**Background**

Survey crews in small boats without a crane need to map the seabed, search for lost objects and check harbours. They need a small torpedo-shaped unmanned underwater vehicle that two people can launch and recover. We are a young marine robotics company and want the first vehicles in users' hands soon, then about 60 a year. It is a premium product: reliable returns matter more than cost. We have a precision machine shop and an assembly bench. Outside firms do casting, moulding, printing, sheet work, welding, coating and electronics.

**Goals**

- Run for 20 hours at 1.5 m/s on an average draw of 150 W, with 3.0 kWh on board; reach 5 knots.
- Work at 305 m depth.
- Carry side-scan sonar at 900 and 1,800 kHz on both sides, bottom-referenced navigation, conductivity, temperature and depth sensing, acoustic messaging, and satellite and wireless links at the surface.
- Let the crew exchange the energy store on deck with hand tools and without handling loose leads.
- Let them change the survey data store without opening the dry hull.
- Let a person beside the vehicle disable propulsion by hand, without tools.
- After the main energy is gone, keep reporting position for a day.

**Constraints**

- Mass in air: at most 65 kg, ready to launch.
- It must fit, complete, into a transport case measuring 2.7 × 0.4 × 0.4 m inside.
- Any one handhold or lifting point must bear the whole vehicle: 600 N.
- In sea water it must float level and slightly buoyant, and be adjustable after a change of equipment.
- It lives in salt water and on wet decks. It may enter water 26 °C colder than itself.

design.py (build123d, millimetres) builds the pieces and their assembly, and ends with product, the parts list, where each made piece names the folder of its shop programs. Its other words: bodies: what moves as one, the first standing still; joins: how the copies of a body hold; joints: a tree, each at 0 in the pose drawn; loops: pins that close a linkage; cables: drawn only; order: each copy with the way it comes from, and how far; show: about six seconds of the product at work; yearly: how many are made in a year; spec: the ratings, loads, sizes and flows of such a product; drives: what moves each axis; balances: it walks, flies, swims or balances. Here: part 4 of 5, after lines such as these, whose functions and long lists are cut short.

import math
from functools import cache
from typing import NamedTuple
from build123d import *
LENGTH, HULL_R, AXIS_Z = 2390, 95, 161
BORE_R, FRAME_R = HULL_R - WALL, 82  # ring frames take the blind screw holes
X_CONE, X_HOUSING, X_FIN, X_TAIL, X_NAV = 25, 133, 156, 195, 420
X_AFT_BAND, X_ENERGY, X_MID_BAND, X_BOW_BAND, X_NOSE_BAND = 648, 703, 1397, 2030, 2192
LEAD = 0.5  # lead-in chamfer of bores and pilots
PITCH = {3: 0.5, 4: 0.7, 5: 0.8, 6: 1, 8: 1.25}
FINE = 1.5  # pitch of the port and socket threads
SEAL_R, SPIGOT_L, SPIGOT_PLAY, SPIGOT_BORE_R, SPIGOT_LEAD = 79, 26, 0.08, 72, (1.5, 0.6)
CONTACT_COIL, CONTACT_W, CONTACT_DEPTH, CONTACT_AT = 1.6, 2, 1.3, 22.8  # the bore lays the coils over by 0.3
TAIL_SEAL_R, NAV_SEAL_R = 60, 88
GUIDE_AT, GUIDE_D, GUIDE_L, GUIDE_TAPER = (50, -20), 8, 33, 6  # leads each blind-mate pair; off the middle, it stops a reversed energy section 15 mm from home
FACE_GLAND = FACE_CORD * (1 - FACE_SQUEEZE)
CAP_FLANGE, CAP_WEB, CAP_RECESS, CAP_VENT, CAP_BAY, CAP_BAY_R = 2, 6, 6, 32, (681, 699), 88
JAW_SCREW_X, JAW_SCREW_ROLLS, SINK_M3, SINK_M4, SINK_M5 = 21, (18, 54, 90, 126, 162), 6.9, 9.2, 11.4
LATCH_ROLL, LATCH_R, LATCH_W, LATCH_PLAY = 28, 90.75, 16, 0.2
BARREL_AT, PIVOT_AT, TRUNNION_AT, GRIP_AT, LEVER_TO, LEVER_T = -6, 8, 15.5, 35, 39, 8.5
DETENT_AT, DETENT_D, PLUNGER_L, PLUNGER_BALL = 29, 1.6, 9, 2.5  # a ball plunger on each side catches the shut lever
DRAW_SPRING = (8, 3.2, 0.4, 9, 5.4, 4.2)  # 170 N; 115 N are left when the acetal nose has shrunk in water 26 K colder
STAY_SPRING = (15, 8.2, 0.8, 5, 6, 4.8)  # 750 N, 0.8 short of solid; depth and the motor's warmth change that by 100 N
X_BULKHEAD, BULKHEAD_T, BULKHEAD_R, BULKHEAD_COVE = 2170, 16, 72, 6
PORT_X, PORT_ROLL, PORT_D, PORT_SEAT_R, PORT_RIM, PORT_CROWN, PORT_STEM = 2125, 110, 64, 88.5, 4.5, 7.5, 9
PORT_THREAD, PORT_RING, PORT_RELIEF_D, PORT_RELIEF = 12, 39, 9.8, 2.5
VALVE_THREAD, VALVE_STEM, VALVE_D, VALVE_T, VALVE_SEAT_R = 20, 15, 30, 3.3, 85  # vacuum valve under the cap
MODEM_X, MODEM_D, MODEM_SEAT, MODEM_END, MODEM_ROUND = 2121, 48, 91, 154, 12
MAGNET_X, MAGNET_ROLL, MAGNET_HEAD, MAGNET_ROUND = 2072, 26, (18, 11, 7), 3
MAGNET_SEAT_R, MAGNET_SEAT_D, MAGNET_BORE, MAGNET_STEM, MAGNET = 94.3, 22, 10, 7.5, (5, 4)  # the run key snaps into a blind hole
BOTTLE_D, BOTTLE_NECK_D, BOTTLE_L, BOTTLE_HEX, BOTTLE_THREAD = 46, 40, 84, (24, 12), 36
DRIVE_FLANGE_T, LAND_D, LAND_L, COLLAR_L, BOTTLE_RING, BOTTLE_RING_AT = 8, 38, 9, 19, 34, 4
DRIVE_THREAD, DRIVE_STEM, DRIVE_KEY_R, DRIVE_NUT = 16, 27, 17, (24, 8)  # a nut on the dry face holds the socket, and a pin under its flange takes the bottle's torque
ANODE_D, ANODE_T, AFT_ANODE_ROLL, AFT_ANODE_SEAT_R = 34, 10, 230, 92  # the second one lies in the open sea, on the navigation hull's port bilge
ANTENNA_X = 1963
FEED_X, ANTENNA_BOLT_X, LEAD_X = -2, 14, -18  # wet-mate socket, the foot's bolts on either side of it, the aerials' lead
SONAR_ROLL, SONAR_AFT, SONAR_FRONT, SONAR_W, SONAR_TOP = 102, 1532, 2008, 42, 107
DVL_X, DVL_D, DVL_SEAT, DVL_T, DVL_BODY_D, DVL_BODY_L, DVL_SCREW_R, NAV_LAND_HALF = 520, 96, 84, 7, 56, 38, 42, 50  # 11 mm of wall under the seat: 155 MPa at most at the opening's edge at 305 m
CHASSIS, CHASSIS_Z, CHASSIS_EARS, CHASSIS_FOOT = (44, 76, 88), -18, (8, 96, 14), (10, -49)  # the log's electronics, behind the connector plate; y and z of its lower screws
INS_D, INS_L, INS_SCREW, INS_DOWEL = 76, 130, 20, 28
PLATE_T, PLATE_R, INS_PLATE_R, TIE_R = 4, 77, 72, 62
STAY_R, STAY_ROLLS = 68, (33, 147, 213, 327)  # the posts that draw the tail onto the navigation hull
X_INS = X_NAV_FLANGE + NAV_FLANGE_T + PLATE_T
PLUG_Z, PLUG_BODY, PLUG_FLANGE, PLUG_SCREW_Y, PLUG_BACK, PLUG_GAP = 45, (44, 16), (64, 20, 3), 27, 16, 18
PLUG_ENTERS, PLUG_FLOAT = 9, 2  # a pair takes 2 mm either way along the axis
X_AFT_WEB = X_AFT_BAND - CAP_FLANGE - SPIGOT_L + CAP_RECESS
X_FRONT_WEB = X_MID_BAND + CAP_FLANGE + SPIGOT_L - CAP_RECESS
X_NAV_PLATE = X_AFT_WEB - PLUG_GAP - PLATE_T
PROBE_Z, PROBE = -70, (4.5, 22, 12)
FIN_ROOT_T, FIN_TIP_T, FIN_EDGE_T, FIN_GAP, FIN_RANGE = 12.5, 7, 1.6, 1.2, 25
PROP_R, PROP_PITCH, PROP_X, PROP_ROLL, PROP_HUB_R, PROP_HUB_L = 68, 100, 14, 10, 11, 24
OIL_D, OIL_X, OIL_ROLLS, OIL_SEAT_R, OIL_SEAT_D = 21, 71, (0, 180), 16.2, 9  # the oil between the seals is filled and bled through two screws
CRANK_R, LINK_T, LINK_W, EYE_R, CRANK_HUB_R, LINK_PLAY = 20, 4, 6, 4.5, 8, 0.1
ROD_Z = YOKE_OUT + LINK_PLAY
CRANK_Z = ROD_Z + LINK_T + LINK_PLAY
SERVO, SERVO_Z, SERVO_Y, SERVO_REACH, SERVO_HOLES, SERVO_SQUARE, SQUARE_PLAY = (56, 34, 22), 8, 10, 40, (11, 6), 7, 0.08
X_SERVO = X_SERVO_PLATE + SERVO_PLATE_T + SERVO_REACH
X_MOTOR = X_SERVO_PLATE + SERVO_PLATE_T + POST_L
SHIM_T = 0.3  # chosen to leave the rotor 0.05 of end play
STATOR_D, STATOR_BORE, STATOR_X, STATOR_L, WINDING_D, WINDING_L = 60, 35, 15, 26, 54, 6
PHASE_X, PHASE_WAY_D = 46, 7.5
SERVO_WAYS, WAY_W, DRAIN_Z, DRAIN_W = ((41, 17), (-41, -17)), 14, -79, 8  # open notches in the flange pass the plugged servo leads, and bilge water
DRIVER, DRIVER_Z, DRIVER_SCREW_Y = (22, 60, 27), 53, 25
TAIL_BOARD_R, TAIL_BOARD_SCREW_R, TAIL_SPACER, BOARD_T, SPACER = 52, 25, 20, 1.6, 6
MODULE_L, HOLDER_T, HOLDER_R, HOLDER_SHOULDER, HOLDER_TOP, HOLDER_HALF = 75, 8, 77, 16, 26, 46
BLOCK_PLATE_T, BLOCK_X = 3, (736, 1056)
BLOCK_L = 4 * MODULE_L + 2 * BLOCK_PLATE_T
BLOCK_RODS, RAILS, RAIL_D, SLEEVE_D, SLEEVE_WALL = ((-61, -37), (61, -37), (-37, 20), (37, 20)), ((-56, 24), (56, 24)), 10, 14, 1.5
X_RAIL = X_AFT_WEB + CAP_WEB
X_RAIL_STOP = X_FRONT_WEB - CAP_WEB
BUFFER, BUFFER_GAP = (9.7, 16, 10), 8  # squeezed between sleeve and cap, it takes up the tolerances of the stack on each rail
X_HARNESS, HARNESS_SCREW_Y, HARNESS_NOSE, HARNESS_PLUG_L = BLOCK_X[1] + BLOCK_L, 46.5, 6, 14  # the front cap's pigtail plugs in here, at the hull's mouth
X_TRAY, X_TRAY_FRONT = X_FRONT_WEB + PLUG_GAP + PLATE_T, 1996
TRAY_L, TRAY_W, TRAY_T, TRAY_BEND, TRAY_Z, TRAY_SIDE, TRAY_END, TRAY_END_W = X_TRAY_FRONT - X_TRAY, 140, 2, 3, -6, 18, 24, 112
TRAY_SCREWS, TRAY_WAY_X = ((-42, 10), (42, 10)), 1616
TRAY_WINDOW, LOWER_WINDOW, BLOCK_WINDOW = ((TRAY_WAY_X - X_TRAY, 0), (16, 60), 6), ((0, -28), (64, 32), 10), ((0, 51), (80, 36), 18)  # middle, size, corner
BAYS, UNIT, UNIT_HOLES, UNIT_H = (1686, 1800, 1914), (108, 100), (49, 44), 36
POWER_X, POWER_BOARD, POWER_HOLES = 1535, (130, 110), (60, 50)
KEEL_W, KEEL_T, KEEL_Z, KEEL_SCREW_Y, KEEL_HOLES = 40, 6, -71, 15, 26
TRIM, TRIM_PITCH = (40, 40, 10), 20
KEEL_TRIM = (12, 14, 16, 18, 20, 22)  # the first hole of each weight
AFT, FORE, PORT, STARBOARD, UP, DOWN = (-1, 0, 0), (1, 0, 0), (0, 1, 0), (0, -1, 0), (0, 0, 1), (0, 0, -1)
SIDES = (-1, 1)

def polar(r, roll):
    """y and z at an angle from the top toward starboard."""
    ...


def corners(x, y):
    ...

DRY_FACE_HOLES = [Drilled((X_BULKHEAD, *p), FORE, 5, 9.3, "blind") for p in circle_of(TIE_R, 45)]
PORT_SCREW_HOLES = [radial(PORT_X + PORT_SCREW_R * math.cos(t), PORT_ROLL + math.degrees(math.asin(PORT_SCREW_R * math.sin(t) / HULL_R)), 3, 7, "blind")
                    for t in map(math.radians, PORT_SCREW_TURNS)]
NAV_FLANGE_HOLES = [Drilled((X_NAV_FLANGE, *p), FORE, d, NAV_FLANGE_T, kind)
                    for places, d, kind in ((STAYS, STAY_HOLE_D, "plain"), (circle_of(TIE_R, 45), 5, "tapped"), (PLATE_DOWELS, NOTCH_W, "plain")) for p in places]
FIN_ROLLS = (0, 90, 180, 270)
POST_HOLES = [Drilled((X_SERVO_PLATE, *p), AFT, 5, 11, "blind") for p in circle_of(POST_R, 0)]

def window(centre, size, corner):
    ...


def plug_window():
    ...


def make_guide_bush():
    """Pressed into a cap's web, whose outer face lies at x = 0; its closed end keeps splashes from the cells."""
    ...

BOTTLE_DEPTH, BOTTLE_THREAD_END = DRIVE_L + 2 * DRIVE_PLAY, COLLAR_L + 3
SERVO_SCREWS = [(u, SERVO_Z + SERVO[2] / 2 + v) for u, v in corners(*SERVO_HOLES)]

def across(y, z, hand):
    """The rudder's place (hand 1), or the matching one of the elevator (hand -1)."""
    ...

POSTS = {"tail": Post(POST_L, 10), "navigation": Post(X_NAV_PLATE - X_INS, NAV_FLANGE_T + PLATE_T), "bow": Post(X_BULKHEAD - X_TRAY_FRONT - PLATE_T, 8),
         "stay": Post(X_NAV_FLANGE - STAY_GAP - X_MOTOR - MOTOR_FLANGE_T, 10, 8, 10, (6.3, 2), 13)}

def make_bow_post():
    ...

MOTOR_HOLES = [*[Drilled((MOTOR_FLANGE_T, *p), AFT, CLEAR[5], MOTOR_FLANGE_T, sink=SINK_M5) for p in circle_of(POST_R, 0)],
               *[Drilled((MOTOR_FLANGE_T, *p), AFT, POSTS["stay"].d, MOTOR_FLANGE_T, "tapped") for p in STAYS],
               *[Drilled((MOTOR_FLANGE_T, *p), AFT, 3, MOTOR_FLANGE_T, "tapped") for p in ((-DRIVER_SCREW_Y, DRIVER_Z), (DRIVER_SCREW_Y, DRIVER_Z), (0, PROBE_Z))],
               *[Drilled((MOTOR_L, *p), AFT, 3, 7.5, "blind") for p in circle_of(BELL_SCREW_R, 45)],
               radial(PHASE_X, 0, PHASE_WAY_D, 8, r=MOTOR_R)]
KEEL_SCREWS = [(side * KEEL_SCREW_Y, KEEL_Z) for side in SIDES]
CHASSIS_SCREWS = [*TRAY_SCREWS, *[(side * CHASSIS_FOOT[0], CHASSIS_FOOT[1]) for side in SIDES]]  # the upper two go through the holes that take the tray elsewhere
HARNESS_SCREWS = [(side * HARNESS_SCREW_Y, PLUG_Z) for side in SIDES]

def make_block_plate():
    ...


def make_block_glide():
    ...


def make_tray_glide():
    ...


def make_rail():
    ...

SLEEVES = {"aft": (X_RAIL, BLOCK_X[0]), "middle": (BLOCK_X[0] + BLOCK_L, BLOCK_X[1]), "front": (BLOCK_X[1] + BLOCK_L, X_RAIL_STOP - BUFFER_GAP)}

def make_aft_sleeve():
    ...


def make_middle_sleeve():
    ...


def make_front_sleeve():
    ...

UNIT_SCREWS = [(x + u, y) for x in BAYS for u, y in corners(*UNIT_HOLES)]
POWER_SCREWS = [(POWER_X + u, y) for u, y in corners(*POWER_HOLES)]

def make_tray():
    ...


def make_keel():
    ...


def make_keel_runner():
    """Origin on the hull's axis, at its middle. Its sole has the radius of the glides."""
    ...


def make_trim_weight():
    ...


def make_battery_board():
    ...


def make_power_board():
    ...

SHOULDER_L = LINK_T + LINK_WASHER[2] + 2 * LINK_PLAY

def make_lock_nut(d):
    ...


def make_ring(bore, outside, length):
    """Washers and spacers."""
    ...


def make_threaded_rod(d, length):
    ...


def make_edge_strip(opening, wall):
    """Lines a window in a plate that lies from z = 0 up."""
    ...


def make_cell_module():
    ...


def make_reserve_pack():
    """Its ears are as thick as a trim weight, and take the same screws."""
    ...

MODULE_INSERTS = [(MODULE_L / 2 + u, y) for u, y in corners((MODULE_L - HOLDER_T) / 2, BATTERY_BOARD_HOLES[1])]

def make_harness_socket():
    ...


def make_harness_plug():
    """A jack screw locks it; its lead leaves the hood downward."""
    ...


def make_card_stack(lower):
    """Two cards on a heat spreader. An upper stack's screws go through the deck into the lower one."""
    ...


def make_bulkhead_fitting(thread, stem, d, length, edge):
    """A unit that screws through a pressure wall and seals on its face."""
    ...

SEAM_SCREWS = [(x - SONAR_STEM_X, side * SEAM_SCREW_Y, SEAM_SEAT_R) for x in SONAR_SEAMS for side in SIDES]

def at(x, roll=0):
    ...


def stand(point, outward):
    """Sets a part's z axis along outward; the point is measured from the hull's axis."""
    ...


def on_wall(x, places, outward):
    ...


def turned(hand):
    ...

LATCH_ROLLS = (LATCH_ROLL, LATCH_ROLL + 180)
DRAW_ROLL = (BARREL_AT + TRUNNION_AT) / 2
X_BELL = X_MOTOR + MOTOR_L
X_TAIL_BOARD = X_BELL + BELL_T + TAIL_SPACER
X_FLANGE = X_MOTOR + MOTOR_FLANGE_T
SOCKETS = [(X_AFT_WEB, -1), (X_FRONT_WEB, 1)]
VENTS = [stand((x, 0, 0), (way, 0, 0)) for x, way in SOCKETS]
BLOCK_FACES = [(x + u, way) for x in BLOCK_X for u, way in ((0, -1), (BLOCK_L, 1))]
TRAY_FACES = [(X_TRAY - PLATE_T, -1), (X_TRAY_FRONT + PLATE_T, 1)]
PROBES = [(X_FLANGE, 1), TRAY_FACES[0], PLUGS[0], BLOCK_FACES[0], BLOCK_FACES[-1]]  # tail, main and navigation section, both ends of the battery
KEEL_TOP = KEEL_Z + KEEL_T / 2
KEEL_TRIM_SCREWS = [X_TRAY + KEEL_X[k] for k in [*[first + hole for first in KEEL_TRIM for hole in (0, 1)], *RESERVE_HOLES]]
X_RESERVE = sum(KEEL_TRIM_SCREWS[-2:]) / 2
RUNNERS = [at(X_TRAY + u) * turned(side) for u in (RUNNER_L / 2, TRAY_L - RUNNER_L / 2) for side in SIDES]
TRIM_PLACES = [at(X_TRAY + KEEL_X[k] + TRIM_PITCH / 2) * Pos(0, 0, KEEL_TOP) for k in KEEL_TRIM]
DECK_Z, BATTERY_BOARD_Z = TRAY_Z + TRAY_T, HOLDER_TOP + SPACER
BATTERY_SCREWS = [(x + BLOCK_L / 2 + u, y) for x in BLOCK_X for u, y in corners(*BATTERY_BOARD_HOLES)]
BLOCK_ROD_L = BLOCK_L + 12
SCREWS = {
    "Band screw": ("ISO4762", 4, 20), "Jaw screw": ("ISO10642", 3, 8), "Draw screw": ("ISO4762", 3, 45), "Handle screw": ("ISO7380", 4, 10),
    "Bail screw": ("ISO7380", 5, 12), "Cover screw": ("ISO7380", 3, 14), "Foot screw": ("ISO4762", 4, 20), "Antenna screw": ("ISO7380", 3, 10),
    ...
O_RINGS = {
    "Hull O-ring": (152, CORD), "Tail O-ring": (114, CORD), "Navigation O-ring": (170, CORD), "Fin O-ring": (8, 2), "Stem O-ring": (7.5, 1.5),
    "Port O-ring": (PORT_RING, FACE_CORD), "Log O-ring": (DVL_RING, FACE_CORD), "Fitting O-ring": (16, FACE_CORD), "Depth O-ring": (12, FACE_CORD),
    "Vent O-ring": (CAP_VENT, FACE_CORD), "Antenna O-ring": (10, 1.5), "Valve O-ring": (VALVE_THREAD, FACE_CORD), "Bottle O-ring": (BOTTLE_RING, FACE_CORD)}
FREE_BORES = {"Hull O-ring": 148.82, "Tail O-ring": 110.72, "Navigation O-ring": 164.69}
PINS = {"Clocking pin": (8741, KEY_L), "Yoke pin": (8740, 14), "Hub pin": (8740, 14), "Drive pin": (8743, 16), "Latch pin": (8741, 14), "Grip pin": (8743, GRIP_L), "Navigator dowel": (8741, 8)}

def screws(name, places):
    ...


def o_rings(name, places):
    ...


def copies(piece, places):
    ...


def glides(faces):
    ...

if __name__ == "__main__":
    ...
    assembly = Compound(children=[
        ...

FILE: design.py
        *copies(make_guide_bush(), [at(x) * Pos(0, *GUIDE_AT) * turned(way) for x, way in SOCKETS]),  # Guide bush
        # energy section
        *copies(make_cell_module(), [at(x + BLOCK_PLATE_T + k * MODULE_L) for x in BLOCK_X for k in range(4)]),  # Cell module
        *copies(make_block_plate(), [at(x + u) for x in BLOCK_X for u in (0, BLOCK_L - BLOCK_PLATE_T)]),  # Block plate
        *copies(make_edge_strip(window(*BLOCK_WINDOW), BLOCK_PLATE_T), [at(x + u) * Plane.YZ.location for x in BLOCK_X for u in (0, BLOCK_L - BLOCK_PLATE_T)]),  # Block strip
        *copies(make_block_glide(), glides(BLOCK_FACES)),  # Block glide
        *copies(make_threaded_rod(4, BLOCK_ROD_L), [place for x in BLOCK_X for place in on_wall(x + (BLOCK_L + BLOCK_ROD_L) / 2, BLOCK_RODS, FORE)]),  # Tie rod
        *copies(make_lock_nut(4), [place for x in BLOCK_X for place in on_wall(x, BLOCK_RODS, AFT) + on_wall(x + BLOCK_L, BLOCK_RODS, FORE)]),  # Tie nut
        *copies(make_battery_board(), [at(x + BLOCK_L / 2) * Pos(0, 0, BATTERY_BOARD_Z) for x in BLOCK_X]),  # Battery board
        *copies(make_ring(3.2, 6, SPACER), [stand((*p, HOLDER_TOP), UP) for p in BATTERY_SCREWS] + [stand((*p, DECK_Z), UP) for p in POWER_SCREWS]),  # Spacer
        *screws("Battery board screw", [stand((*p, BATTERY_BOARD_Z + BOARD_T), UP) for p in BATTERY_SCREWS]),  # Battery board screw
        at(X_HARNESS) * Pos(0, 0, PLUG_Z) * make_harness_socket(),  # Harness socket-1
        *screws("Harness screw", on_wall(X_HARNESS + PLUG_FLANGE[2], HARNESS_SCREWS, FORE)),  # Harness screw
        *copies(make_lock_nut(3), on_wall(X_HARNESS - BLOCK_PLATE_T, HARNESS_SCREWS, AFT)),  # Harness nut
        at(X_HARNESS) * Pos(0, 0, PLUG_Z) * make_harness_plug(),  # Harness plug-1
        *screws("Jack screw", [stand((X_HARNESS + HARNESS_NOSE + HARNESS_PLUG_L, 0, PLUG_Z), FORE)]),  # Jack screw
        *copies(make_bulkhead_fitting(CAP_VENT, 8, 40, 10, 2), VENTS),  # Vent plug
        *o_rings("Vent O-ring", [vent * Pos(0, 0, FACE_GLAND / 2) for vent in VENTS]),  # Vent O-ring
        *copies(make_rail(), [at(X_RAIL) * Pos(0, *p) for p in RAILS]),  # Rail
        *copies(make_aft_sleeve(), [at(SLEEVES["aft"][0]) * Pos(0, *p) for p in RAILS]),  # Aft sleeve
        *copies(make_middle_sleeve(), [at(SLEEVES["middle"][0]) * Pos(0, *p) for p in RAILS]),  # Middle sleeve
        *copies(make_front_sleeve(), [at(SLEEVES["front"][0]) * Pos(0, *p) for p in RAILS]),  # Front sleeve
        *copies(make_ring(*BUFFER), on_wall(X_RAIL_STOP - (BUFFER_GAP + BUFFER[2]) / 2, RAILS, FORE)),  # Buffer
        *screws("Rail screw", on_wall(X_AFT_WEB, RAILS, AFT) + on_wall(X_FRONT_WEB, RAILS, FORE)),  # Rail screw
        # electronics tray
        at(X_TRAY) * Pos(0, 0, TRAY_Z) * make_tray(),  # Tray-1
        at(X_TRAY) * Pos(0, 0, TRAY_Z) * make_edge_strip(window(*TRAY_WINDOW), TRAY_T),  # Tray strip-1
        at(X_TRAY_FRONT + PLATE_T) * Rot(0, 0, 180) * Plane.YZ.location * make_edge_strip(plug_window(), PLATE_T),  # Upper strip-1
        at(X_TRAY_FRONT + PLATE_T) * Rot(0, 0, 180) * Plane.YZ.location * make_edge_strip(window(*LOWER_WINDOW), PLATE_T),  # Lower strip-1
        *copies(make_tray_glide(), glides(TRAY_FACES)),  # Tray glide
        *screws("Tray screw", on_wall(X_TRAY - PLATE_T, TRAY_SCREWS, AFT) + on_wall(X_TRAY_FRONT + PLATE_T, TRAY_SCREWS, FORE)),  # Tray screw
        *copies(make_lock_nut(4), on_wall(X_TRAY + TRAY_T, TRAY_SCREWS, FORE) + on_wall(X_TRAY_FRONT - TRAY_T, TRAY_SCREWS, AFT)),  # Tray nut
        *copies(make_bow_post(), [at(X_BULKHEAD, 45 + roll) * Pos(0, 0, TIE_R) * Rot(0, 0, 180) for roll in FIN_ROLLS]),  # Bow post
        at(BAYS[0]) * Pos(0, 0, DECK_Z) * make_card_stack(False),  # Network switch-1
        at(BAYS[1]) * Pos(0, 0, DECK_Z) * make_card_stack(False),  # Control computer-1
        at(BAYS[2]) * Pos(0, 0, DECK_Z) * make_card_stack(False),  # Radio unit-1
        at(BAYS[0], 180) * Pos(0, 0, -TRAY_Z) * make_card_stack(True),  # Payload computer-1
        at(BAYS[1], 180) * Pos(0, 0, -TRAY_Z) * make_card_stack(True),  # Acoustic modem-1
        at(BAYS[2], 180) * Pos(0, 0, -TRAY_Z) * make_card_stack(True),  # Sonar processor-1
        *screws("Stack screw", [stand((*p, DECK_Z + 3), UP) for p in UNIT_SCREWS]),  # Stack screw
        at(POWER_X) * Pos(0, 0, DECK_Z + SPACER) * make_power_board(),  # Power board-1
        *screws("Power board screw", [stand((*p, DECK_Z + SPACER + BOARD_T), UP) for p in POWER_SCREWS]),  # Power board screw
        *copies(make_lock_nut(3), [stand((*p, TRAY_Z), DOWN) for p in POWER_SCREWS]),  # Power board nut
        # ballast
        at(X_TRAY) * Pos(0, 0, KEEL_Z) * make_keel(),  # Keel-1
        *screws("Keel screw", [place for x, way in TRAY_FACES for place in on_wall(x, KEEL_SCREWS, (way, 0, 0))]),  # Keel screw
        *copies(make_keel_runner(), RUNNERS),  # Keel runner
        at(X_RESERVE) * Pos(0, 0, KEEL_TOP) * make_reserve_pack(),  # Reserve pack-1
        *copies(make_trim_weight(), TRIM_PLACES),  # Trim weight
        *screws("Trim screw", [stand((x, 0, KEEL_TOP - KEEL_T + 0.12), DOWN) for x in KEEL_TRIM_SCREWS]),  # Trim screw
        *copies(make_lock_nut(4), [stand((x, 0, KEEL_TOP + TRIM[2]), UP) for x in KEEL_TRIM_SCREWS]),  # Trim nut
    ])


# ================================================================ product
ALLOY, SHEET_ALLOY, STAINLESS, BRONZE, ACETAL = "aluminium 6061-T6", "aluminium 5052-H32", "stainless steel 316", "phosphor bronze", "acetal (POM)"
GREY, BLACK, BLACK_PLASTIC, ORANGE = "#aeb2b9 paint", "#1b1c1f paint", "#202124 plastic", "#f2500f plastic"

MADE = {
    (ALLOY, GREY): ("Energy hull", "Main hull", "Bow hull", "Navigation hull", "Tail cone"),
    (ALLOY, BLACK): ("Fin housing", "Aft cap", "Front cap", "Wide band", "Narrow band", "Nose band", "Latch lever"),
    (ALLOY, "aluminium"): ("Jaw", "Antenna foot", "Drive bottle", "Motor housing", "End bell", "Yoke", "Servo plate", "Tail post", "Stay post", "Navigation post", "Bow post",
                           "Navigator plate", "Connector plate", "Block plate", "Rail", "Aft sleeve", "Middle sleeve", "Front sleeve"),
    (SHEET_ALLOY, "aluminium"): ("Tray",),
    ("aluminium A356", BLACK): ("Handle", "Bail"),  # the foundry delivers them heat-treated to T6
    (STAINLESS, "stainless steel"): ("Latch barrel", "Latch trunnion", "Guard", "Propeller shaft", "Rotor hub", "Fin shaft", "Backing ring", "Guide pin", "Stay sleeve"),
    (BRONZE, "bronze"): ("Push rod", "Crank"),
    (ACETAL, BLACK_PLASTIC): ("Nose", "End cone", "Port cap", "Fin bush", "Guide bush"),
    ("PA12", BLACK_PLASTIC): ("Fin", "Propeller", "Sensor cover"),
    (ACETAL, "#55575b plastic"): ("Magnet plug",),
    ("PA12", "white plastic"): ("Block glide", "Tray glide", "Keel runner"),
    ("PA12", ORANGE): ("Antenna fin", "Antenna cap"),
    ("acrylic", "clear"): ("Strobe window",),
    ("brass C360", "brass"): ("Keel", "Trim weight"),
    ("FR4", "green plastic"): ("Battery board", "Power board", "Tail board")}


def thread(male, d, start, end):
    return {"male": male, "d": d, "pitch": PITCH.get(d, FINE), "from": list(start), "to": list(end)}


def tapped(holes, origin=0):
    starts = [(hole, Vector(hole.at) - (origin, 0, 0)) for hole in holes if hole.kind in ("tapped", "blind")]
    return [thread(False, hole.d, start, start + Vector(hole.along) * hole.depth) for hole, start in starts]


def post_threads(size):
    return [thread(True, size.d, (-size.relief[1], 0, 0), (-size.stud, 0, 0)), *tapped([size.hole])]


THREADS = {
    "Fin housing": tapped(POST_HOLES, X_FIN), "Motor housing": tapped(MOTOR_HOLES), "Bow hull": tapped(DRY_FACE_HOLES, X_BOW_BAND),
    "Navigation hull": tapped(NAV_FLANGE_HOLES, X_NAV),
    **{f"{name.capitalize()} post": post_threads(size) for name, size in POSTS.items()},
    "Port cap": [thread(True, PORT_THREAD, (-PORT_RELIEF, 0, 0), (-PORT_STEM, 0, 0))], "Drive bottle": [thread(False, BOTTLE_THREAD, (LAND_L + LEAD, 0, 0), (BOTTLE_THREAD_END, 0, 0))]}


def unit(name, material, finish, grams, *threads):
    return {"bought": name, "material": material, "finish": finish, "grams": grams, **({"threads": list(threads)} if threads else {})}


def stem(d, length):
    return thread(True, d, (0, 0, 0), (0, 0, -length))


def lower_stack(name, grams):
    return unit(name, "FR4", "green plastic", grams, *[thread(False, 4, (*p, 0), (*p, 8)) for p in corners(*UNIT_HOLES)])


MOTOR = "frameless brushless motor 60 x 26, 24 V, 0.8 N m rated, 1.5 N m peak, 2500 rpm, 400 W, with three Hall sensors"
SERVO_NAME = "brushless servo actuator 24 V 25 W, 200:1, 3 N m rated, 6 N m peak, absolute magnetic encoder, RS-485"
BOUGHT = {
    **{name: {"bought": f"{standard} M{d}x{length}", "finish": "stainless steel"} for name, (standard, d, length) in SCREWS.items()},
    **{name: {"bought": f"ORING {FREE_BORES.get(name, bore)}x{cord}", "material": "rubber NBR"} for name, (bore, cord) in O_RINGS.items()},
    **{name: unit(f"grooved pin ISO {standard} 3 x {length}, A4", STAINLESS, "stainless steel", round(0.056 * length, 1)) for name, (standard, length) in PINS.items()},
    **{f"Motor bearing {ring}": {"bought": "BEARING 6902"} for ring in ("outer", "inner")},
    **{name: unit(f"stack of {count} disc springs {outside} x {bore} x {t} in series, stainless, free length {free}", "stainless steel 301", "stainless steel", grams)
       for name, (outside, bore, t, count, free, fitted), grams in (("Draw spring", DRAW_SPRING, 1.2), ("Stay spring", STAY_SPRING, 3.9))},
    **{f"{name} contact ring": {**unit(f"canted coil contact spring ring, coil {CONTACT_COIL}, for a {2 * r} mm bore, tin-plated stainless", "stainless steel 301", "stainless steel", round(0.02 * r, 1)), "flexible": True}
       for name, r in (("Hull", SEAL_R), ("Tail", TAIL_SEAL_R), ("Navigation", NAV_SEAL_R))},
    "Tie rod": {"bought": f"ROD M4x{BLOCK_ROD_L}"},
    **{name: {"bought": f"ISO10511 M{d}"} for name, d in (("Tie nut", 4), ("Tray nut", 4), ("Trim nut", 4), ("Power board nut", 3), ("Harness nut", 3))},
    "Ball plunger": unit("spring plunger with ball, M4 x 9, 8 to 14 N, A4", STAINLESS, "stainless steel", 0.6, thread(True, 4, (0, 0, LATCH_PLAY + 0.1 + PLUNGER_L), (0, 0, LATCH_PLAY + 0.1))),
    "Oil screw": unit("sealing screw M4 x 5, button head with a captive O-ring, A4", STAINLESS, "stainless steel", 0.9, stem(4, 5)),
    "Tail bush": unit("oil-filled sintered bronze flanged bush ISO 2795, 10 x 13 x 10", "bronze", "bronze", 4.5),
    "Magnet": {"bought": f"MAGNET {MAGNET[0]}x{MAGNET[1]}"}, "Link washer": {"bought": "NYLON M4"},
    "Crank washer": unit("washer ISO 7093 size 3, A4", STAINLESS, "stainless steel", 0.4),
    "Shoulder screw": unit("precision shoulder screw 4 x 5, M3 x 4, A4", STAINLESS, "stainless steel", 1.4, thread(True, 3, (0, 0, -SHOULDER_L), (0, 0, -SHOULDER_L - 4))),
    "Spacer": unit("nylon spacer 3.2 x 6 x 6", "PA6", "white plastic", 0.2), "Long spacer": unit("nylon spacer 3.2 x 6 x 20", "PA6", "white plastic", 0.5),
    "Outer lip seal": unit("spring-loaded rotary lip seal 10 x 24 x 7, PTFE-faced FKM, 35 bar", "rubber FKM", "black rubber", 4),
    "Inner lip seal": unit("spring-loaded rotary lip seal 10 x 19 x 7, PTFE-faced FKM, 35 bar", "rubber FKM", "black rubber", 3),
    "Cable bush": unit("rubber sleeve grommet, bore 5.5, for a 7.5 mm hole", "rubber", "black rubber", 0.2),
    **{name: unit("rubber edge strip, cut to length", "rubber", "black rubber", 1.5) for name in ("Block strip", "Tray strip", "Upper strip", "Lower strip")},
    "Shim": unit(f"shim ring DIN 988 20 x 28 x {SHIM_T}", "steel", "steel", 0.7),
    "Stator": unit(MOTOR, "steel", "copper", 390), "Rotor": unit(MOTOR, "steel", "blackened steel", 125),
    "Servo case": unit(SERVO_NAME, "aluminium", "#27408b paint", 135, *[thread(False, 3, (-SERVO_REACH, *p), (7 - SERVO_REACH, *p)) for p in SERVO_SCREWS]),
    "Servo output": unit(SERVO_NAME, "steel", "stainless steel", 12, thread(False, 3, (0, 0, CRANK_Z + LINK_T - 0.2), (0, 0, CRANK_Z + LINK_T - 10))),
    "Motor driver": unit("brushless motor driver 12 to 48 V, 30 A, Hall inputs, RS-485, current limit", "aluminium", "#8b1a1a paint", 60),
    "Leak probe": unit("leak probe, two gold contacts", "FR4", "green plastic", 2),
    "Cell module": unit("lithium-ion battery module 7s3p of 21700 cells, 25.2 V 15 Ah, with protection circuit and thermistor", "steel", "#2f9e35 plastic", 1580,
                        *[thread(False, 3, (*p, HOLDER_TOP), (*p, HOLDER_TOP - 8)) for p in MODULE_INSERTS]),
    "Reserve pack": unit("lithium-ion reserve pack 5s1p of 18650 cells, 18 V 3.4 Ah, 5 A, with protection circuit, thermistor and 0.5 A charger for 24 to 30 V", "ABS V0", "#27408b plastic", 280),
    "Blind-mate plug": unit("floating blind-mate connector, plug, 4 x 30 A and 12 signal contacts", "PBT-GF30", BLACK_PLASTIC, 40),
    "Blind-mate socket": unit("floating blind-mate connector, socket, 4 x 30 A and 12 signal contacts, IPX4", "PBT-GF30", BLACK_PLASTIC, 45),
    "Harness socket": unit("touch-proof panel socket, 4 x 30 A and 12 signal contacts", "PBT-GF30", BLACK_PLASTIC, 35, thread(False, 3, (HARNESS_NOSE - PLUG_ENTERS - 0.5, 0, 0), (-12, 0, 0))),
    "Harness plug": unit("cable plug with side-entry hood, 4 x 30 A and 12 signal contacts", "PBT-GF30", BLACK_PLASTIC, 25),
    "Inertial navigator": unit("fibre-optic inertial navigator 24 V 12 W", "aluminium", "#27408b paint", 1300, *[thread(False, 4, (0, *p), (10, *p)) for p in corners(INS_SCREW, INS_SCREW)]),
    # the log is sold as a head and its electronics, whose 1.1 kg together are an estimate
    "Doppler log": unit("transducer head of a phased-array Doppler velocity log 300 kHz", "aluminium", BLACK_PLASTIC, 450),
    "Doppler electronics": unit("electronics of a phased-array Doppler velocity log 300 kHz, 24 V 4 W", "aluminium", "aluminium", 650,
                                *[thread(False, 4, (0, *p), (-CHASSIS_EARS[0], *p)) for p in CHASSIS_SCREWS]),
    "Network switch": unit("gigabit Ethernet switch card stack 12 V 4 W", "FR4", "green plastic", 260),
    "Control computer": unit("control computer card stack 12 V 8 W", "FR4", "green plastic", 330),
    "Radio unit": unit("GNSS, 2.4 GHz and satellite radio card stack 12 V 3 W", "FR4", "green plastic", 280),
    "Payload computer": lower_stack("payload computer card stack 12 V 8 W", 430), "Acoustic modem": lower_stack("acoustic modem card stack 20 to 30 kHz, 12 V 2 W", 420),
    "Sonar processor": lower_stack("side-scan sonar card stack 900 and 1800 kHz, 12 V 12 W", 480),
    "Sonar array": unit("potted side-scan sonar array 900 and 1800 kHz", "PVC", "#25282b plastic", 520, *[thread(False, 3, p, (*p[:2], p[2] - 7)) for p in SEAM_SCREWS]),
    "Aerials": unit("potted GNSS, 2.4 GHz and satellite aerials with LED strobe", "PC", "white plastic", 60),
    "Potting": unit("clear two-part polyurethane potting resin for sea water, 16 ml", "PU", "clear", 17),
    "Antenna socket": unit("wet-mate bulkhead socket, one coaxial and two power contacts, M10 x 1.5, 60 bar open face", STAINLESS, "stainless steel", 22, stem(10, 12)),
    "Antenna plug": unit("wet-mate plug, one coaxial and two power contacts, moulded onto the aerials' lead", "PU", BLACK_PLASTIC, 6),
    "CT sensor": unit("conductivity and temperature sensor 12 V", "PVC", "stainless steel", 15),
    "Reed switch": unit("two normally open reed switches in series, potted", "ABS", BLACK_PLASTIC, 2),
    "Modem transducer": unit("potted acoustic modem transducer 20 to 30 kHz, M16 x 1.5 stem", "PVC", "#141416 plastic", 300, stem(16, MODEM_SEAT - SEAL_R)),
    "Shore socket": unit("wet-mate bulkhead socket for charging and Ethernet, M16 x 1.5, with its dummy plug", STAINLESS, "black rubber", 120, stem(16, BULKHEAD_T)),
    "Depth sensor": unit("pressure sensor 0 to 40 bar, M12 x 1.5", STAINLESS, "stainless steel", 70, stem(12, BULKHEAD_T)),
    "Locator beacon": unit("acoustic locator beacon 37.5 kHz with its own cell, water-activated, sealed to 600 m", "aluminium", "#d9a514 paint", 130, stem(5, 6.5)),
    "Relief valve": unit("pressure relief valve M16 x 1.5, 10 mm bore, opens outward at 0.35 bar, tight to 60 bar from outside", STAINLESS, "stainless steel", 70, stem(16, BULKHEAD_T)),
    "Vacuum valve": unit("self-closing vacuum and fill valve M20 x 1.5, with an M12 x 1.5 port, tight to 60 bar", STAINLESS, "stainless steel", 40,
                         stem(VALVE_THREAD, VALVE_STEM), thread(False, PORT_THREAD, (0, 0, VALVE_T), (0, 0, VALVE_T - PORT_STEM - 1))),
    "Drive socket": unit("sealed bulkhead socket for the drive cartridge, USB 3, M16 x 1.5, 60 bar open face, with a pin hole and a keyed M36 x 1.5 collar", "aluminium", "aluminium", 70,
                         stem(DRIVE_THREAD, DRIVE_STEM), thread(True, BOTTLE_THREAD, (0, 0, DRIVE_FLANGE_T + LAND_L), (0, 0, DRIVE_FLANGE_T + COLLAR_L))),
    "Socket nut": {"bought": f"ISO4035 M{DRIVE_THREAD}x{FINE}", "finish": "stainless steel"},
    "Data drive": unit("solid-state drive cartridge 1 TB", "aluminium", "blackened steel", 60),
    "Vent plug": unit("screw-in membrane vent M32 x 1.5: passes gas, stops splashes, bursts open at 0.3 bar", "PA6", BLACK_PLASTIC, 14, stem(CAP_VENT, 8)),
    "Buffer": unit("rubber buffer 10 x 16 x 10, 70 Shore A", "rubber NBR", "black rubber", 1.5),
    "Anode": unit("zinc disc anode 34 x 10", "zinc", "zinc steel", 63)}


def n(name, *numbers):
    """Names of copies: the first one, or those given; a range gives all its numbers."""
    return [f"{name}-{k}" for number in numbers or (1,) for k in (number if isinstance(number, range) else [number])]


def some(name, count, block=0):
    """The block-th run of count copies."""
    return n(name, range(block * count + 1, (block + 1) * count + 1))


def point(x, y=0, z=0):
    return [x, y, AXIS_Z + z]


def join(kind, these, those):
    return [[a, b, kind] for a in these for b in those]


def pairs(kind, these, those):
    return [[a, b, kind] for a, b in zip(these, those)]


def put(names, way=None, travel=40):
    return {"put": names, **({"from": list(way), "travel": travel} if way else {})}


def group(name, *steps):
    return {"group": name, "steps": list(steps)}


def outward(roll):
    return (0, *polar(1, roll))


def each(names, rolls, travel=40):
    """One step a copy, each from its own side."""
    return [put([name], outward(roll), travel) for name, roll in zip(names, rolls)]


def stretched(names):
    return {"put": names, "in_place": "opened"}


STEERING = (("rudder", 1, 0), ("elevator", -1, 90))
BODIES = {"hull": [], "propeller": [*n("Propeller"), *n("Propeller shaft"), *n("Drive pin"), *n("Propeller screw"), *n("Rotor"), *n("Rotor hub"), *n("Hub pin"),
                                    *n("Motor bearing inner", 1, 2)]}
JOINTS = [{"name": "propeller", "type": "hinge", "on": "hull", "moves": "propeller", "at": point(X_MOTOR), "axis": FORE}]
LOOPS, DRIVES = [], [{"joint": "propeller", "by": ["Stator-1", "Rotor-1"], "rated": 0.8, "peak": 1.5, "speed": 15000}]
for k, (name, hand, roll) in enumerate(STEERING, 1):
    axis = outward(roll)
    BODIES[name] = [*n("Yoke", k), *n("Shoulder screw", 2 * k - 1), *n("Link washer", 2 * k - 1), *[c for piece in ("Fin", "Fin shaft", "Fin screw", "Yoke pin") for c in n(piece, k, k + 2)]]
    BODIES[f"{name} rod"] = n("Push rod", k) + n("Shoulder screw", 2 * k) + n("Link washer", 2 * k)
    BODIES[f"{name} crank"] = n("Servo output", k) + n("Crank", k) + n("Crank washer", k) + n("Crank screw", k)
    JOINTS += [{"name": name, "type": "hinge", "on": "hull", "moves": name, "at": point(X_FIN), "axis": axis, "range": [-FIN_RANGE, FIN_RANGE]},
               {"name": f"{name} rod", "type": "hinge", "on": name, "moves": f"{name} rod", "at": point(X_FIN, *across(CRANK_R, ROD_Z + LINK_T / 2, hand)), "axis": axis},
               {"name": f"{name} crank", "type": "hinge", "on": "hull", "moves": f"{name} crank", "at": point(X_SERVO, *across(SERVO_Y, SERVO_Z + SERVO[2], hand)), "axis": axis}]
    LOOPS.append({"between": [f"{name} rod", f"{name} crank"], "at": point(X_SERVO, *across(SERVO_Y + CRANK_R, CRANK_Z + LINK_T / 2, hand)), "axis": axis})
    DRIVES.append({"joint": name, "by": n("Servo case", k) + n("Servo output", k), "rated": 3, "peak": 6, "speed": 60})

JOINS = [
    *pairs("press", some("Clocking pin", 6), [piece for piece in ("Aft cap-1", "Front cap-1", "Bow hull-1") for _ in SIDES]),
    *pairs("press", n("Clocking pin", 7, 8, 9), ["Fin housing-1", "Navigation hull-1", "Bow hull-1"]), *pairs("press", n("Guide bush", 1, 2), ["Aft cap-1", "Front cap-1"]),
    *pairs("clamp", some("Jaw", 8), 2 * ["Aft cap-1", "Navigation hull-1"] + 2 * ["Main hull-1", "Energy hull-1"]),
    *join("clamp", n("Narrow band", 1, 2), ["Main hull-1", "Bow hull-1"]), *join("clamp", n("Nose band", 1, 2), ["Bow hull-1", "Nose-1"]),
    *join("press", some("Latch pin", 4), n("Nose band")), *join("press", some("Latch pin", 4, 1), n("Nose band", 2)), *pairs("press", n("Grip pin", 1, 2), n("Latch lever", 1, 2)),
    *join("glue", ["Aerials-1", "Antenna plug-1", "Strobe window-1", "Potting-1"], n("Antenna fin")), *join("glue", n("Antenna cap"), ["Strobe window-1", "Potting-1"]),
    ["Magnet-1", "Magnet plug-1", "press"], ["Magnet plug-1", "Bow hull-1", "clamp"], ["Reed switch-1", "Bow hull-1", "glue"],
    *join("glue", n("Guard", 1, 2), n("Bow hull")), *pairs("glue", n("Leak probe", 6, 7), ["Main hull-1", "Bow hull-1"]), *join("glue", some("Keel runner", 4), n("Keel")),
    *join("press", ["Outer lip seal-1", "Inner lip seal-1", "Tail bush-1", *some("Fin bush", 4)], n("Fin housing")),
    *join("press", ["Drive pin-1", "Hub pin-1"], n("Propeller shaft")), ["Hub pin-1", "Rotor hub-1", "press"],
    *join("press", n("Motor bearing inner", 1, 2), n("Rotor hub")), ["Rotor-1", "Rotor hub-1", "glue"], *join("glue", ["Stator-1", "Motor bearing outer-1"], n("Motor housing")),
    *pairs("press", some("Yoke pin", 4), n("Yoke", 1, 2, 1, 2)), *pairs("press", some("Yoke pin", 4), some("Fin shaft", 4)),
    *join("press", some("Navigator dowel", 4), n("Navigator plate")), ["Cable bush-1", "Motor housing-1", "glue"],
    *[glued for k in range(4) for glued in join("glue", some("Block glide", 4, k), n("Block plate", k + 1))], *pairs("glue", n("Leak probe", 4, 5), n("Block plate", 1, 4)),
    *[glued for k in range(2) for glued in join("glue", some("Tray glide", 4, k), n("Connector plate", k + 2))],
    *pairs("glue", some("Block strip", 4), some("Block plate", 4)), ["Tray strip-1", "Tray-1", "glue"], *join("glue", ["Upper strip-1", "Lower strip-1"], n("Connector plate", 3))]


def handle_steps(k):
    return [put(n("Handle", k + 1), UP), put(some("Handle screw", 4, k), UP)]


def block_group(k):
    return group(
        f"block {k + 1}", put(n("Block plate", 2 * k + 1)), put(some("Tie rod", 4, k), AFT, 330), put(some("Tie nut", 4, 2 * k), AFT),
        *[put([module], FORE, 330) for module in some("Cell module", 4, k)], put(n("Block plate", 2 * k + 2), FORE), put(some("Tie nut", 4, 2 * k + 1), FORE),
        put(some("Block glide", 4, 2 * k), AFT, 10), put(some("Block glide", 4, 2 * k + 1), FORE, 10), put(n("Leak probe", k + 4), (AFT, FORE)[k], 10),
        put(n("Block strip", 2 * k + 1, 2 * k + 2), AFT, 10), put(some("Spacer", 4, k), UP), put(n("Battery board", k + 1), UP), put(some("Battery board screw", 4, k), UP))


def wide_band_steps(k):
    """Half k with its jaws, then onto the joint."""
    roll = 180 * k
    jaw_screws = each(some("Jaw screw", 10, k), [roll + r for r in 2 * JAW_SCREW_ROLLS], 15)
    return [group(f"band {k + 1}", put(n("Wide band", k + 1)), put(some("Jaw", 2, k), outward(roll + 270), 100), *jaw_screws), put([f"@band {k + 1}"], outward(roll + 90), 110)]


def nose_band_steps(k):
    """Half k with its own lever and the other toggle's barrel, then onto the joint."""
    roll = LATCH_ROLLS[k - 1]
    lever = group(f"lever {k}", put(n("Latch lever", k)), put(n("Latch trunnion", k), FORE), put(n("Grip pin", k), FORE))
    return [group(f"nose band {k}", put(n("Nose band", k)), lever, put([f"@lever {k}"], outward(roll + GRIP_AT)), put(n("Latch barrel", 3 - k), outward(roll + 180)),
                  put(n("Latch pin", 4 * k - 3, 4 * k - 1), AFT), put(n("Latch pin", 4 * k - 2, 4 * k), FORE),
                  put(n("Ball plunger", 2 * k - 1), AFT), put(n("Ball plunger", 2 * k), FORE)), put([f"@nose band {k}"], outward(roll + 90), 110)]


def band_screw_steps(k):
    return [put(some("Band screw", 2, 2 * k), STARBOARD, 60), put(some("Band screw", 2, 2 * k + 1), PORT, 60)]


def stay_steps(k, roll):
    """The springs go in on their sleeve, inside the Doppler log's land and then outward to their hole."""
    return [group(f"stay {k}", put(n("Stay sleeve", k)), put(n("Stay spring", k), AFT, 20)), {"put": [f"@stay {k}"], "path": [[20, 0, 0], [0, *polar(-5, roll)], [240, 0, 0]]}]


def yoke_group(k, name, roll):
    return group(f"{name} yoke", put(n("Yoke", k)), put(n("Push rod", k), outward(roll)), *[put(n(piece, 2 * k - 1), outward(roll)) for piece in ("Link washer", "Shoulder screw")])


TAIL_STEPS = [
    put(n("Fin housing")), put(n("Tail bush"), AFT, 50), put(n("Clocking pin", 7), FORE),
    *each(some("Fin O-ring", 4), FIN_ROLLS), *each(some("Fin bush", 4), FIN_ROLLS),
    yoke_group(2, "elevator", 90), put(["@elevator yoke"], FORE, 120), yoke_group(1, "rudder", 0), put(["@rudder yoke"], FORE, 130),
    *each(some("Fin shaft", 4), FIN_ROLLS, 60), put(some("Yoke pin", 4), FORE, 130),
    group("servos", put(n("Servo plate")), *[put(n("Servo case", k) + n("Servo output", k), FORE, 70) for k in (1, 2)], put(some("Servo screw", 8), AFT),
          *[step for piece in ("Crank", "Crank washer", "Crank screw") for step in each(n(piece, 1, 2), (0, 90))]),
    put(["@servos"], FORE, 70), put(some("Tail post", 4), FORE, 100), *each(n("Link washer", 2, 4), (0, 90)), *each(n("Shoulder screw", 2, 4), (0, 90)),
    stretched(n("Tail O-ring", 1, 2) + n("Tail contact ring")), put(n("Tail cone"), FORE, 130),
    group("motor", put(n("Motor housing")), put(n("Cable bush"), UP), put(n("Shim"), FORE, 70), put(n("Stator"), FORE, 70),
          group("rotor", put(n("Rotor hub")), put(n("Rotor"), FORE, 60), *[put(n("Motor bearing outer", k) + n("Motor bearing inner", k), way) for k, way in ((1, AFT), (2, FORE))],
                put(n("Propeller shaft"), AFT, 60), put(n("Hub pin"), outward(PROP_ROLL))),
          put(["@rotor"], FORE, 370), put(n("End bell"), FORE), put(some("Bell screw", 4), FORE)),
    put(["@motor"], FORE, 430), put(some("Motor screw", 4), FORE, 130), put(some("Stay post", 4), FORE, 130),
    put(["Motor driver-1", "Leak probe-1"], FORE, 130), put(n("Driver screw", 1, 2) + n("Probe screw"), FORE, 130),
    put(some("Long spacer", 4), FORE, 70), put(n("Tail board"), FORE, 70), put(some("Tail board screw", 4), FORE, 70),
    # the seals go on after the shaft, back first, over a sleeve that covers its cross hole
    put(n("Inner lip seal"), AFT, 90), put(n("Backing ring"), AFT, 70), put(n("Outer lip seal"), AFT, 70), *each(n("Oil screw", 1, 2), OIL_ROLLS),
    put(n("End cone"), AFT, 140), *each(n("Cone screw", 1, 2), (90, 270)), put(n("Drive pin"), outward(PROP_ROLL)), put(n("Propeller"), AFT), put(n("Propeller screw"), AFT),
    *each(some("Fin", 4), FIN_ROLLS, 50), *each(some("Fin screw", 4), [roll + 90 for roll in FIN_ROLLS], 20),
    group("navigation hull", put(n("Navigation hull")), put(n("Clocking pin", 8), AFT), stretched(n("Navigation O-ring", 1, 2) + n("Navigation contact ring")), *handle_steps(0),
          *[put(n(piece, 2), outward(AFT_ANODE_ROLL)) for piece in ("Anode", "Anode screw")]),
    put(["@navigation hull"], FORE), *[step for k, roll in enumerate(STAY_ROLLS, 1) for step in stay_steps(k, roll)], put(some("Stay screw", 4), FORE, 280),
    group("navigator", put(n("Navigator plate")), put(n("Navigator dowel", 1, 2), FORE), put(n("Navigator dowel", 3, 4), AFT), put(n("Inertial navigator"), FORE), put(some("Navigator screw", 4), AFT)),
    put(["@navigator"], FORE, 260), put(some("Navigation post", 4), FORE, 280),
    group("log", put(n("Doppler log")), put(n("Log O-ring"), UP, 50)), put(["@log"], DOWN, 70), put(some("Log screw", 4), DOWN),
    group("navigation plate", put(n("Connector plate")), put(n("Blind-mate plug"), FORE), put(some("Connector screw", 2), FORE), put(n("Guide pin"), FORE), put(n("Guide screw"), AFT),
          put(n("Leak probe", 3), FORE), put(n("Probe screw", 3), FORE), put(n("Doppler electronics"), AFT), put(some("Chassis screw", 4), FORE)),
    put(["@navigation plate"], FORE, 110), put(some("Plate screw", 4), FORE, 60)]
TRAY_STEPS = [
    put(n("Tray")), put(n("Connector plate", 2), AFT), put(n("Connector plate", 3), FORE), put(n("Tray screw", 1, 2), AFT), put(n("Tray screw", 3, 4), FORE),
    put(n("Tray nut", 1, 2), FORE, 20), put(n("Tray nut", 3, 4), AFT, 20), put(n("Blind-mate plug", 2), AFT), put(some("Connector screw", 2, 1), AFT),
    put(n("Tray strip"), DOWN), put(["Upper strip-1", "Lower strip-1"], FORE), put(n("Leak probe", 2), AFT), put(n("Probe screw", 2), AFT),
    put(n("Guide pin", 2), AFT), put(n("Guide screw", 2), FORE, 20), put(some("Tray glide", 4), AFT, 10), put(some("Tray glide", 4, 1), FORE, 10),
    put(some("Spacer", 4, 2), UP), put(n("Power board"), UP), put(some("Power board screw", 4), UP), put(some("Power board nut", 4), DOWN),
    put(["Payload computer-1", "Acoustic modem-1", "Sonar processor-1"], DOWN), put(["Network switch-1", "Control computer-1", "Radio unit-1"], UP), put(some("Stack screw", 12), UP),
    group("keel", put(n("Keel")), put(some("Keel runner", 4), DOWN, 10), put(n("Reserve pack"), UP), *[put([weight], UP) for weight in some("Trim weight", len(KEEL_TRIM))],
          put(some("Trim screw", len(KEEL_TRIM_SCREWS)), DOWN), put(some("Trim nut", len(KEEL_TRIM_SCREWS)), UP)),
    put(["@keel"], DOWN), put(n("Keel screw", 1, 2), AFT), put(n("Keel screw", 3, 4), FORE)]
BOW_STEPS = [
    put(n("Bow hull")), put(n("Clocking pin", 5), UP), put(n("Clocking pin", 6, 9), FORE), stretched(n("Hull O-ring", 9, 10) + n("Hull contact ring", 5)),
    {"put": n("Reed switch"), "path": [[0, *polar(-15, MAGNET_ROLL)], [-100, 0, 0]]}, {"put": n("Leak probe", 7), "path": [[0, 0, 15], [-180, 0, 0]]},
    group("transducer", put(n("Modem transducer")), put(n("Fitting O-ring"), UP)), put(["@transducer"], DOWN), put(n("Guard", 1, 2), DOWN),
    *[put(n(piece), outward(PORT_ROLL)) for piece in ("Valve O-ring", "Vacuum valve", "Port O-ring", "Port cap")],
    *[put(n("Port screw", k), tuple(-Vector(hole.along))) for k, hole in enumerate(PORT_SCREW_HOLES, 1)],
    put([*n("Fitting O-ring", 2, 3, 4), "Depth O-ring-1"], FORE), put(n("Drive socket"), FORE, 70), put(n("Socket nut"), AFT, 180), stretched(n("Bottle O-ring")),
    put(["Shore socket-1", "Relief valve-1", "Depth sensor-1", "Locator beacon-1", "Anode-1"], FORE, 100), put(n("Anode screw"), FORE, 100),
    put(n("Data drive"), FORE), put(n("Drive bottle"), FORE, 100),
    put(n("Bail"), UP), put(some("Bail screw", 4), UP),
    group("run key", put(n("Magnet plug")), put(n("Magnet"), outward(MAGNET_ROLL + 180)), stretched(n("Stem O-ring", 4))), put(["@run key"], outward(MAGNET_ROLL), 15),
    put(some("Bow post", 4), AFT, 190),
    group("tray", *TRAY_STEPS), put(["@tray"], AFT), put(some("Plate screw", 4, 1), AFT, 20)]
MAIN_STEPS = [
    put(n("Main hull")), *handle_steps(2), {"put": n("Leak probe", 6), "path": [[0, 0, 20], [140, 0, 0]]},
    *[step for k, roll in ((1, SONAR_ROLL), (2, -SONAR_ROLL)) for step in (
        group(f"sonar {k}", put(n("Sonar array", k)), stretched(n("Stem O-ring", k + 1)), put(some("Seam screw", 4, k - 1), outward(roll))),
        put([f"@sonar {k}"], outward(roll)), put(some("Sonar screw", 2, k - 1), outward(roll)))],
    group("sensor", put(n("CT sensor")), stretched(n("Stem O-ring", 1))), put(["@sensor"], UP), put(n("Sensor cover"), UP), put(some("Cover screw", 4), UP),
    put(n("Antenna O-ring"), UP), put(n("Antenna socket"), UP), put(n("Antenna foot"), UP), put(n("Foot screw", 1, 2), UP),
    group("bow", *BOW_STEPS), put(["@bow"], FORE, 620), *each(n("Narrow band", 1, 2), (90, 270), 110), *band_screw_steps(2),
    group("antenna", put(n("Antenna fin")), put(n("Antenna plug"), UP, 70), put(n("Aerials"), UP), put(n("Strobe window"), UP),
          {"put": n("Potting"), "in_place": "poured"}, put(n("Antenna cap"), UP)),
    put(["@antenna"], UP), put(n("Antenna screw", 1, 3), STARBOARD), put(n("Antenna screw", 2, 4), PORT)]
ORDER = [
    put(n("Energy hull")), *handle_steps(1),
    group("battery", put(n("Aft cap")), put(n("Clocking pin"), UP), put(n("Clocking pin", 2), FORE), stretched(some("Hull O-ring", 4) + some("Hull contact ring", 2)),
          put(n("Vent O-ring"), AFT), put(n("Vent plug"), AFT), put(n("Blind-mate socket"), AFT), put(some("Connector screw", 2, 2), AFT), put(n("Guide bush"), AFT),
          put(n("Rail", 1, 2), FORE, 110), put(n("Rail screw", 1, 2), AFT), put(n("Aft sleeve", 1, 2), FORE, 800), block_group(0), put(["@block 1"], FORE, 700),
          put(n("Middle sleeve", 1, 2), FORE, 400), block_group(1), put(["@block 2"], FORE, 400),
          put(n("Harness socket"), FORE), put(n("Harness screw", 1, 2), FORE), put(n("Harness nut", 1, 2), AFT, 15), put(n("Front sleeve", 1, 2), FORE, 60), put(n("Buffer", 1, 2), FORE)),
    put(["@battery"], AFT, 730), put(n("Harness plug"), FORE, 50), put(n("Jack screw"), FORE, 50),
    group("front cap", put(n("Front cap")), put(n("Clocking pin", 3, 4), UP), stretched(some("Hull O-ring", 4, 1) + some("Hull contact ring", 2, 1)),
          put(n("Vent O-ring", 2), FORE), put(n("Vent plug", 2), FORE), put(n("Blind-mate socket", 2), FORE), put(some("Connector screw", 2, 3), FORE), put(n("Guide bush", 2), FORE)),
    put(["@front cap"], FORE, 60), put(n("Rail screw", 3, 4), FORE),
    group("tail", *TAIL_STEPS), put(["@tail"], AFT), *wide_band_steps(0), *wide_band_steps(1), *band_screw_steps(0),
    group("main", *MAIN_STEPS), put(["@main"], FORE), *wide_band_steps(2), *wide_band_steps(3), *band_screw_steps(1),
    put(n("Nose"), FORE, 100),
    *nose_band_steps(1), *nose_band_steps(2),
    *[step for piece in ("Draw spring", "Draw screw") for step in each(n(piece, 1, 2), [roll + DRAW_ROLL + 270 for roll in LATCH_ROLLS], 70)]]


def cable(d, colour, *way):
    """A cable along straight runs, with bends of 3.2 diameters' radius at the corners."""
    way = [Vector(point(*p)) for p in way]
    runs = [(b - a).normalized() for a, b in zip(way, way[1:])]
    through = [(way[0], runs[0])]
    for corner, before, after in zip(way[1:], runs, runs[1:]):
        back = 3.2 * d * math.tan(math.radians(before.get_angle(after)) / 2)
        through += [(corner - before * back, before), (corner + after * back, after)]
    through.append((way[-1], runs[-1]))
    return {"d": d, "finish": f"{colour} rubber", "through": [["hull", [round(v, 2) for v in p], [round(v, 4) for v in run]] for p, run in through]}


# Plugs on the boards, from each board's middle
MODULE_PLUGS, BLOCK_OUTLET, BLOCK_LEAK_PLUG = [(x, 20) for x in (-48, -22, 26, 52)], (54, -18), (-60, -28)
POWER_PLUGS = {"battery": (-50, 16), "drives": (-50, -16), "charger": (-20, 42), "reed": (18, -46), "leak": (38, -46), "strobe": (38, 46), "navigation": (34, 7), "upper": (55, 20), "lower": (55, -8),
               "reserve": (-5, -28), "bay leak": (56, -20), "bow leak": (48, -46)}
DRIVER_PLUG_R, DRIVER_PLUG_ROLL, XT60_TOP = 44, -30, 24  # a mated XT60 pair is higher than the tail board's spacers: it stands tangentially, 3 mm outside the end bell
TAIL_PLUGS = {"feed": (0, 44), "driver": polar(DRIVER_PLUG_R, DRIVER_PLUG_ROLL), "rudder": SERVO_WAYS[0], "elevator": SERVO_WAYS[1], "leak": (7, -45)}  # y and z
PLUG_TOP, HIGH_Z, WINDOW_Z, LOW_Z = 10.2, 62, -36, -50
X_NAV_PLUG, X_TRAY_PLUG = X_NAV_PLATE + PLATE_T - PLUG_BACK, X_TRAY - PLATE_T + PLUG_BACK
X_AFT_SOCKET, X_PIGTAIL = X_AFT_WEB + PLUG_BACK, (X_HARNESS + HARNESS_NOSE + HARNESS_PLUG_L / 2, X_FRONT_WEB - PLUG_BACK + 3.5)
X_CHASSIS, NOTCH_WAY = X_NAV_PLATE - CHASSIS[0], polar(PLATE_R - 8, SONAR_ROLL)  # the probe's lead passes the log's electronics in the plate's starboard notch

CORE = UNIT_HOLES[0] - 9  # half length of a card stack's body
X_LOOP, X_TURN, X_FACE = 1875, 1989, BAYS[2] + CORE  # the hull's leads plug into the front stacks, with loops that let the tray come 110 mm out
STACK_TOP, STACK_BOTTOM, UPPER_Z, LOWER_Z = DECK_Z + UNIT_H - 4, TRAY_Z - UNIT_H + 4, DECK_Z + 22, TRAY_Z - 22


def onto_power(name, z, pin=0):
    """The last corner and the end of a cable that comes down onto a plug of the power board."""
    x, y = POWER_PLUGS[name]
    return (POWER_X + x - pin, y, z), (POWER_X + x - pin, y, DECK_Z + SPACER + BOARD_T + PLUG_TOP)


def down_from_aerials(u, y, z):
    return (ANTENNA_X + FEED_X + u, y, FRAME_R), (ANTENNA_X + FEED_X + u, y, z)


def into_harness(y):
    return (X_HARNESS - 70, y, HIGH_Z), (X_HARNESS - 36, y, PLUG_Z + 2), (X_HARNESS - PLUG_BACK, y, PLUG_Z + 2)


def up_from_probe(x, way, z):
    return (x + way * PROBE[0] / 2, 0, PROBE_Z + PROBE[2] / 2 - 0.5), (x + way * PROBE[0] / 2, 0, z)


def under_stacks(side, x):
    """Through the tray's lower window, beside the trim weights and up into a lower stack."""
    return (X_BOW_BAND, side * 22, WINDOW_Z), (X_TURN, side * 22, WINDOW_Z), (X_FACE + 8, side * 27, LOW_Z), (x, side * 27, LOW_Z), (x, side * 27, STACK_BOTTOM)


def onto_tail(name, x):
    return (x, *TAIL_PLUGS[name]), (X_TAIL_BOARD - PLUG_TOP, *TAIL_PLUGS[name])


def block_cables(x, y, face, way):
    middle, top = x + BLOCK_L / 2, BATTERY_BOARD_Z + BOARD_T + PLUG_TOP
    starts = [x + BLOCK_PLATE_T + HOLDER_T / 2 + k * MODULE_L for k in range(4)]
    leads = [cable(3.5, "red", (s, 42, HOLDER_TOP), (s, 42, 58.5), (middle + u, v, 58.5), (middle + u, v, top)) for s, (u, v) in zip(starts, MODULE_PLUGS)]
    u, v = middle + BLOCK_OUTLET[0], BLOCK_OUTLET[1]
    outlet = cable(5, "red", (u, v, top), (u, v, HIGH_Z + 1), (u + 20, y, HIGH_Z), *into_harness(y))
    u, v = middle + BLOCK_LEAK_PLUG[0], BLOCK_LEAK_PLUG[1]
    return [*leads, outlet, cable(2, "yellow", *up_from_probe(face, way, -40), (face + way * 5, v, 0), (face + way * 5, v, 60), (u, v, 60), (u, v, top))]


# Rails:
#   battery bus   25.2 V (21 to 29.4), 28 A peak, from two 7s12p blocks. Each module protects its cells; each battery board has a 20 A fuse and a two-way switch,
#                 which closes softly once a link in the tray's plug shows the section mated. It opens on a hot module; on a wet probe, only once the vehicle is up
#   drive rail    25.2 V, 25 A peak at 21 V, from the power board's 30 A fuse and switch, through the energy section to the tail board
#   standby rail  15 to 29 V, from the highest of battery bus, shore cable and reserve pack, each behind a 5 A fuse and a diode. It feeds the strobe and the watchdog,
#                 which sleeps between looks at the run key and the leak probes. A capacitor on it damps a live shore cable as it is plugged in
#   reserve       18 V, 61 Wh, in the main hull, recharged from the shore cable. With both blocks off it runs the strobe and a report of five minutes an hour
#                 by satellite and modem for a day
#   hotel rail    2.5 A at 25.2 V, switched from the standby rail by the watchdog. The run key or the shore cable turns it on; once a mission has begun,
#                 neither a leak nor a lost key turns it off
#   survey rail   1.5 A of those, switched from the hotel rail by the watchdog, and off on the reserve pack
#   12 V          2 A each, from two converters. The hotel rail's feeds the upper card stacks, and the modem by two cores of its own in the lower stacks' cable;
#                 the survey rail's feeds the sonar and the payload computer
#   5 V           0.1 A, made on the power and battery boards for their controllers; a battery board takes it through diodes from its own block or from the bus
#   charge        29.4 V, 10 A, from the shore socket through a 15 A fuse, the watchdog's switch and three blocking diodes. In a flat vehicle the shore cable
#                 wakes the watchdog, its switch wakes the battery boards, and each precharges its block with 0.25 A up to 21 V before it closes its own switch
# Loads and their cables:
#   propeller motor, 400 W at the shaft and 22 A at peak: tail board (25 A fuse) - motor driver (30 A) - phases and Hall sensors in one cable; no brake
#   rudder and elevator servos, 25 W each with their encoders: tail board, one 3 A fuse, power and RS-485 in one cable each
#   navigator and Doppler log: survey rail, 2 A fuse, on signal contacts of the blind-mate plugs; the navigator passes it on to the log's electronics, which drive the head
#   sonars, aerials, transducer, CT and depth sensors, data drive: their card stacks; strobe: switched by the watchdog, a fused pair with an in-line plug by the front stack
#   leak probes: those of tail, navigation section, both ends of the main hull and bow go to the watchdog, the battery's two to the battery boards.
#                A wet probe ends the mission: the vehicle drives up, and the drives stay on to hold it at the surface
#   stop: the drive rail is on only while the run key holds both reed switches shut and the watchdog agrees; taking the key out or a broken lead cuts it
# Each cable holds all its cores; those for RS-485, the thermistors, the link and the aft probes branch to the small socket beside its plug
# Ties hold the cables to posts, plates and tray, and each has 60 mm of slack behind a blind-mate connector; neither is drawn
CABLES = [
    cable(8, "black", (X_NAV_PLUG, 0, PLUG_Z), (X_TAIL_BOARD + BOARD_T + PLUG_TOP, 0, PLUG_Z)),
    cable(5, "red", (X_FLANGE + DRIVER[0], 17, 43), (X_FLANGE + DRIVER[0] + 6, 17, 43), *onto_tail("driver", X_TAIL_BOARD - XT60_TOP - 8)),
    cable(5, "black", (X_FLANGE + DRIVER[0], 0, 58), (X_MOTOR + PHASE_X, 0, 58), (X_MOTOR + PHASE_X, 0, WINDING_D / 2)),
    *[cable(3.5, "black", (X_SERVO - SERVO_REACH + SERVO[0], *across(14, 19, hand)), (X_MOTOR - 13, *across(14, 19, hand)), *onto_tail(name, X_MOTOR - 13)) for name, hand, roll in STEERING],
    cable(2, "yellow", (X_FLANGE + PROBE[0], 7, PROBE_Z), (X_BELL - 20, 7, PROBE_Z), *onto_tail("leak", X_BELL - 20)),
    cable(2, "yellow", *up_from_probe(*PROBES[2], -30), (PROBES[2][0] + PROBE[0] / 2, *NOTCH_WAY), (X_NAV_PLUG - 12, *NOTCH_WAY), (X_NAV_PLUG - 12, -50, 28),
          (X_NAV_PLUG - 12, -12, PLUG_Z), (X_NAV_PLUG, -12, PLUG_Z)),
    cable(4, "blue", (X_NAV_PLUG, 14, PLUG_Z), (X_CHASSIS - 12, 14, PLUG_Z), (X_CHASSIS - 12, 14, 18), (X_INS + INS_L, 14, 18)),
    cable(3, "blue", (X_INS + INS_L, 0, 0), (X_CHASSIS, 0, 0)),
    cable(3, "blue", (X_CHASSIS, 0, -30), (X_CHASSIS - 16, 0, -30), (X_CHASSIS - 16, 0, DVL_BODY_L - DVL_SEAT)),
    cable(8, "black", (X_AFT_SOCKET, 0, PLUG_Z), (X_AFT_SOCKET + 30, 0, PLUG_Z), (X_AFT_SOCKET + 75, 0, HIGH_Z), *into_harness(0)),
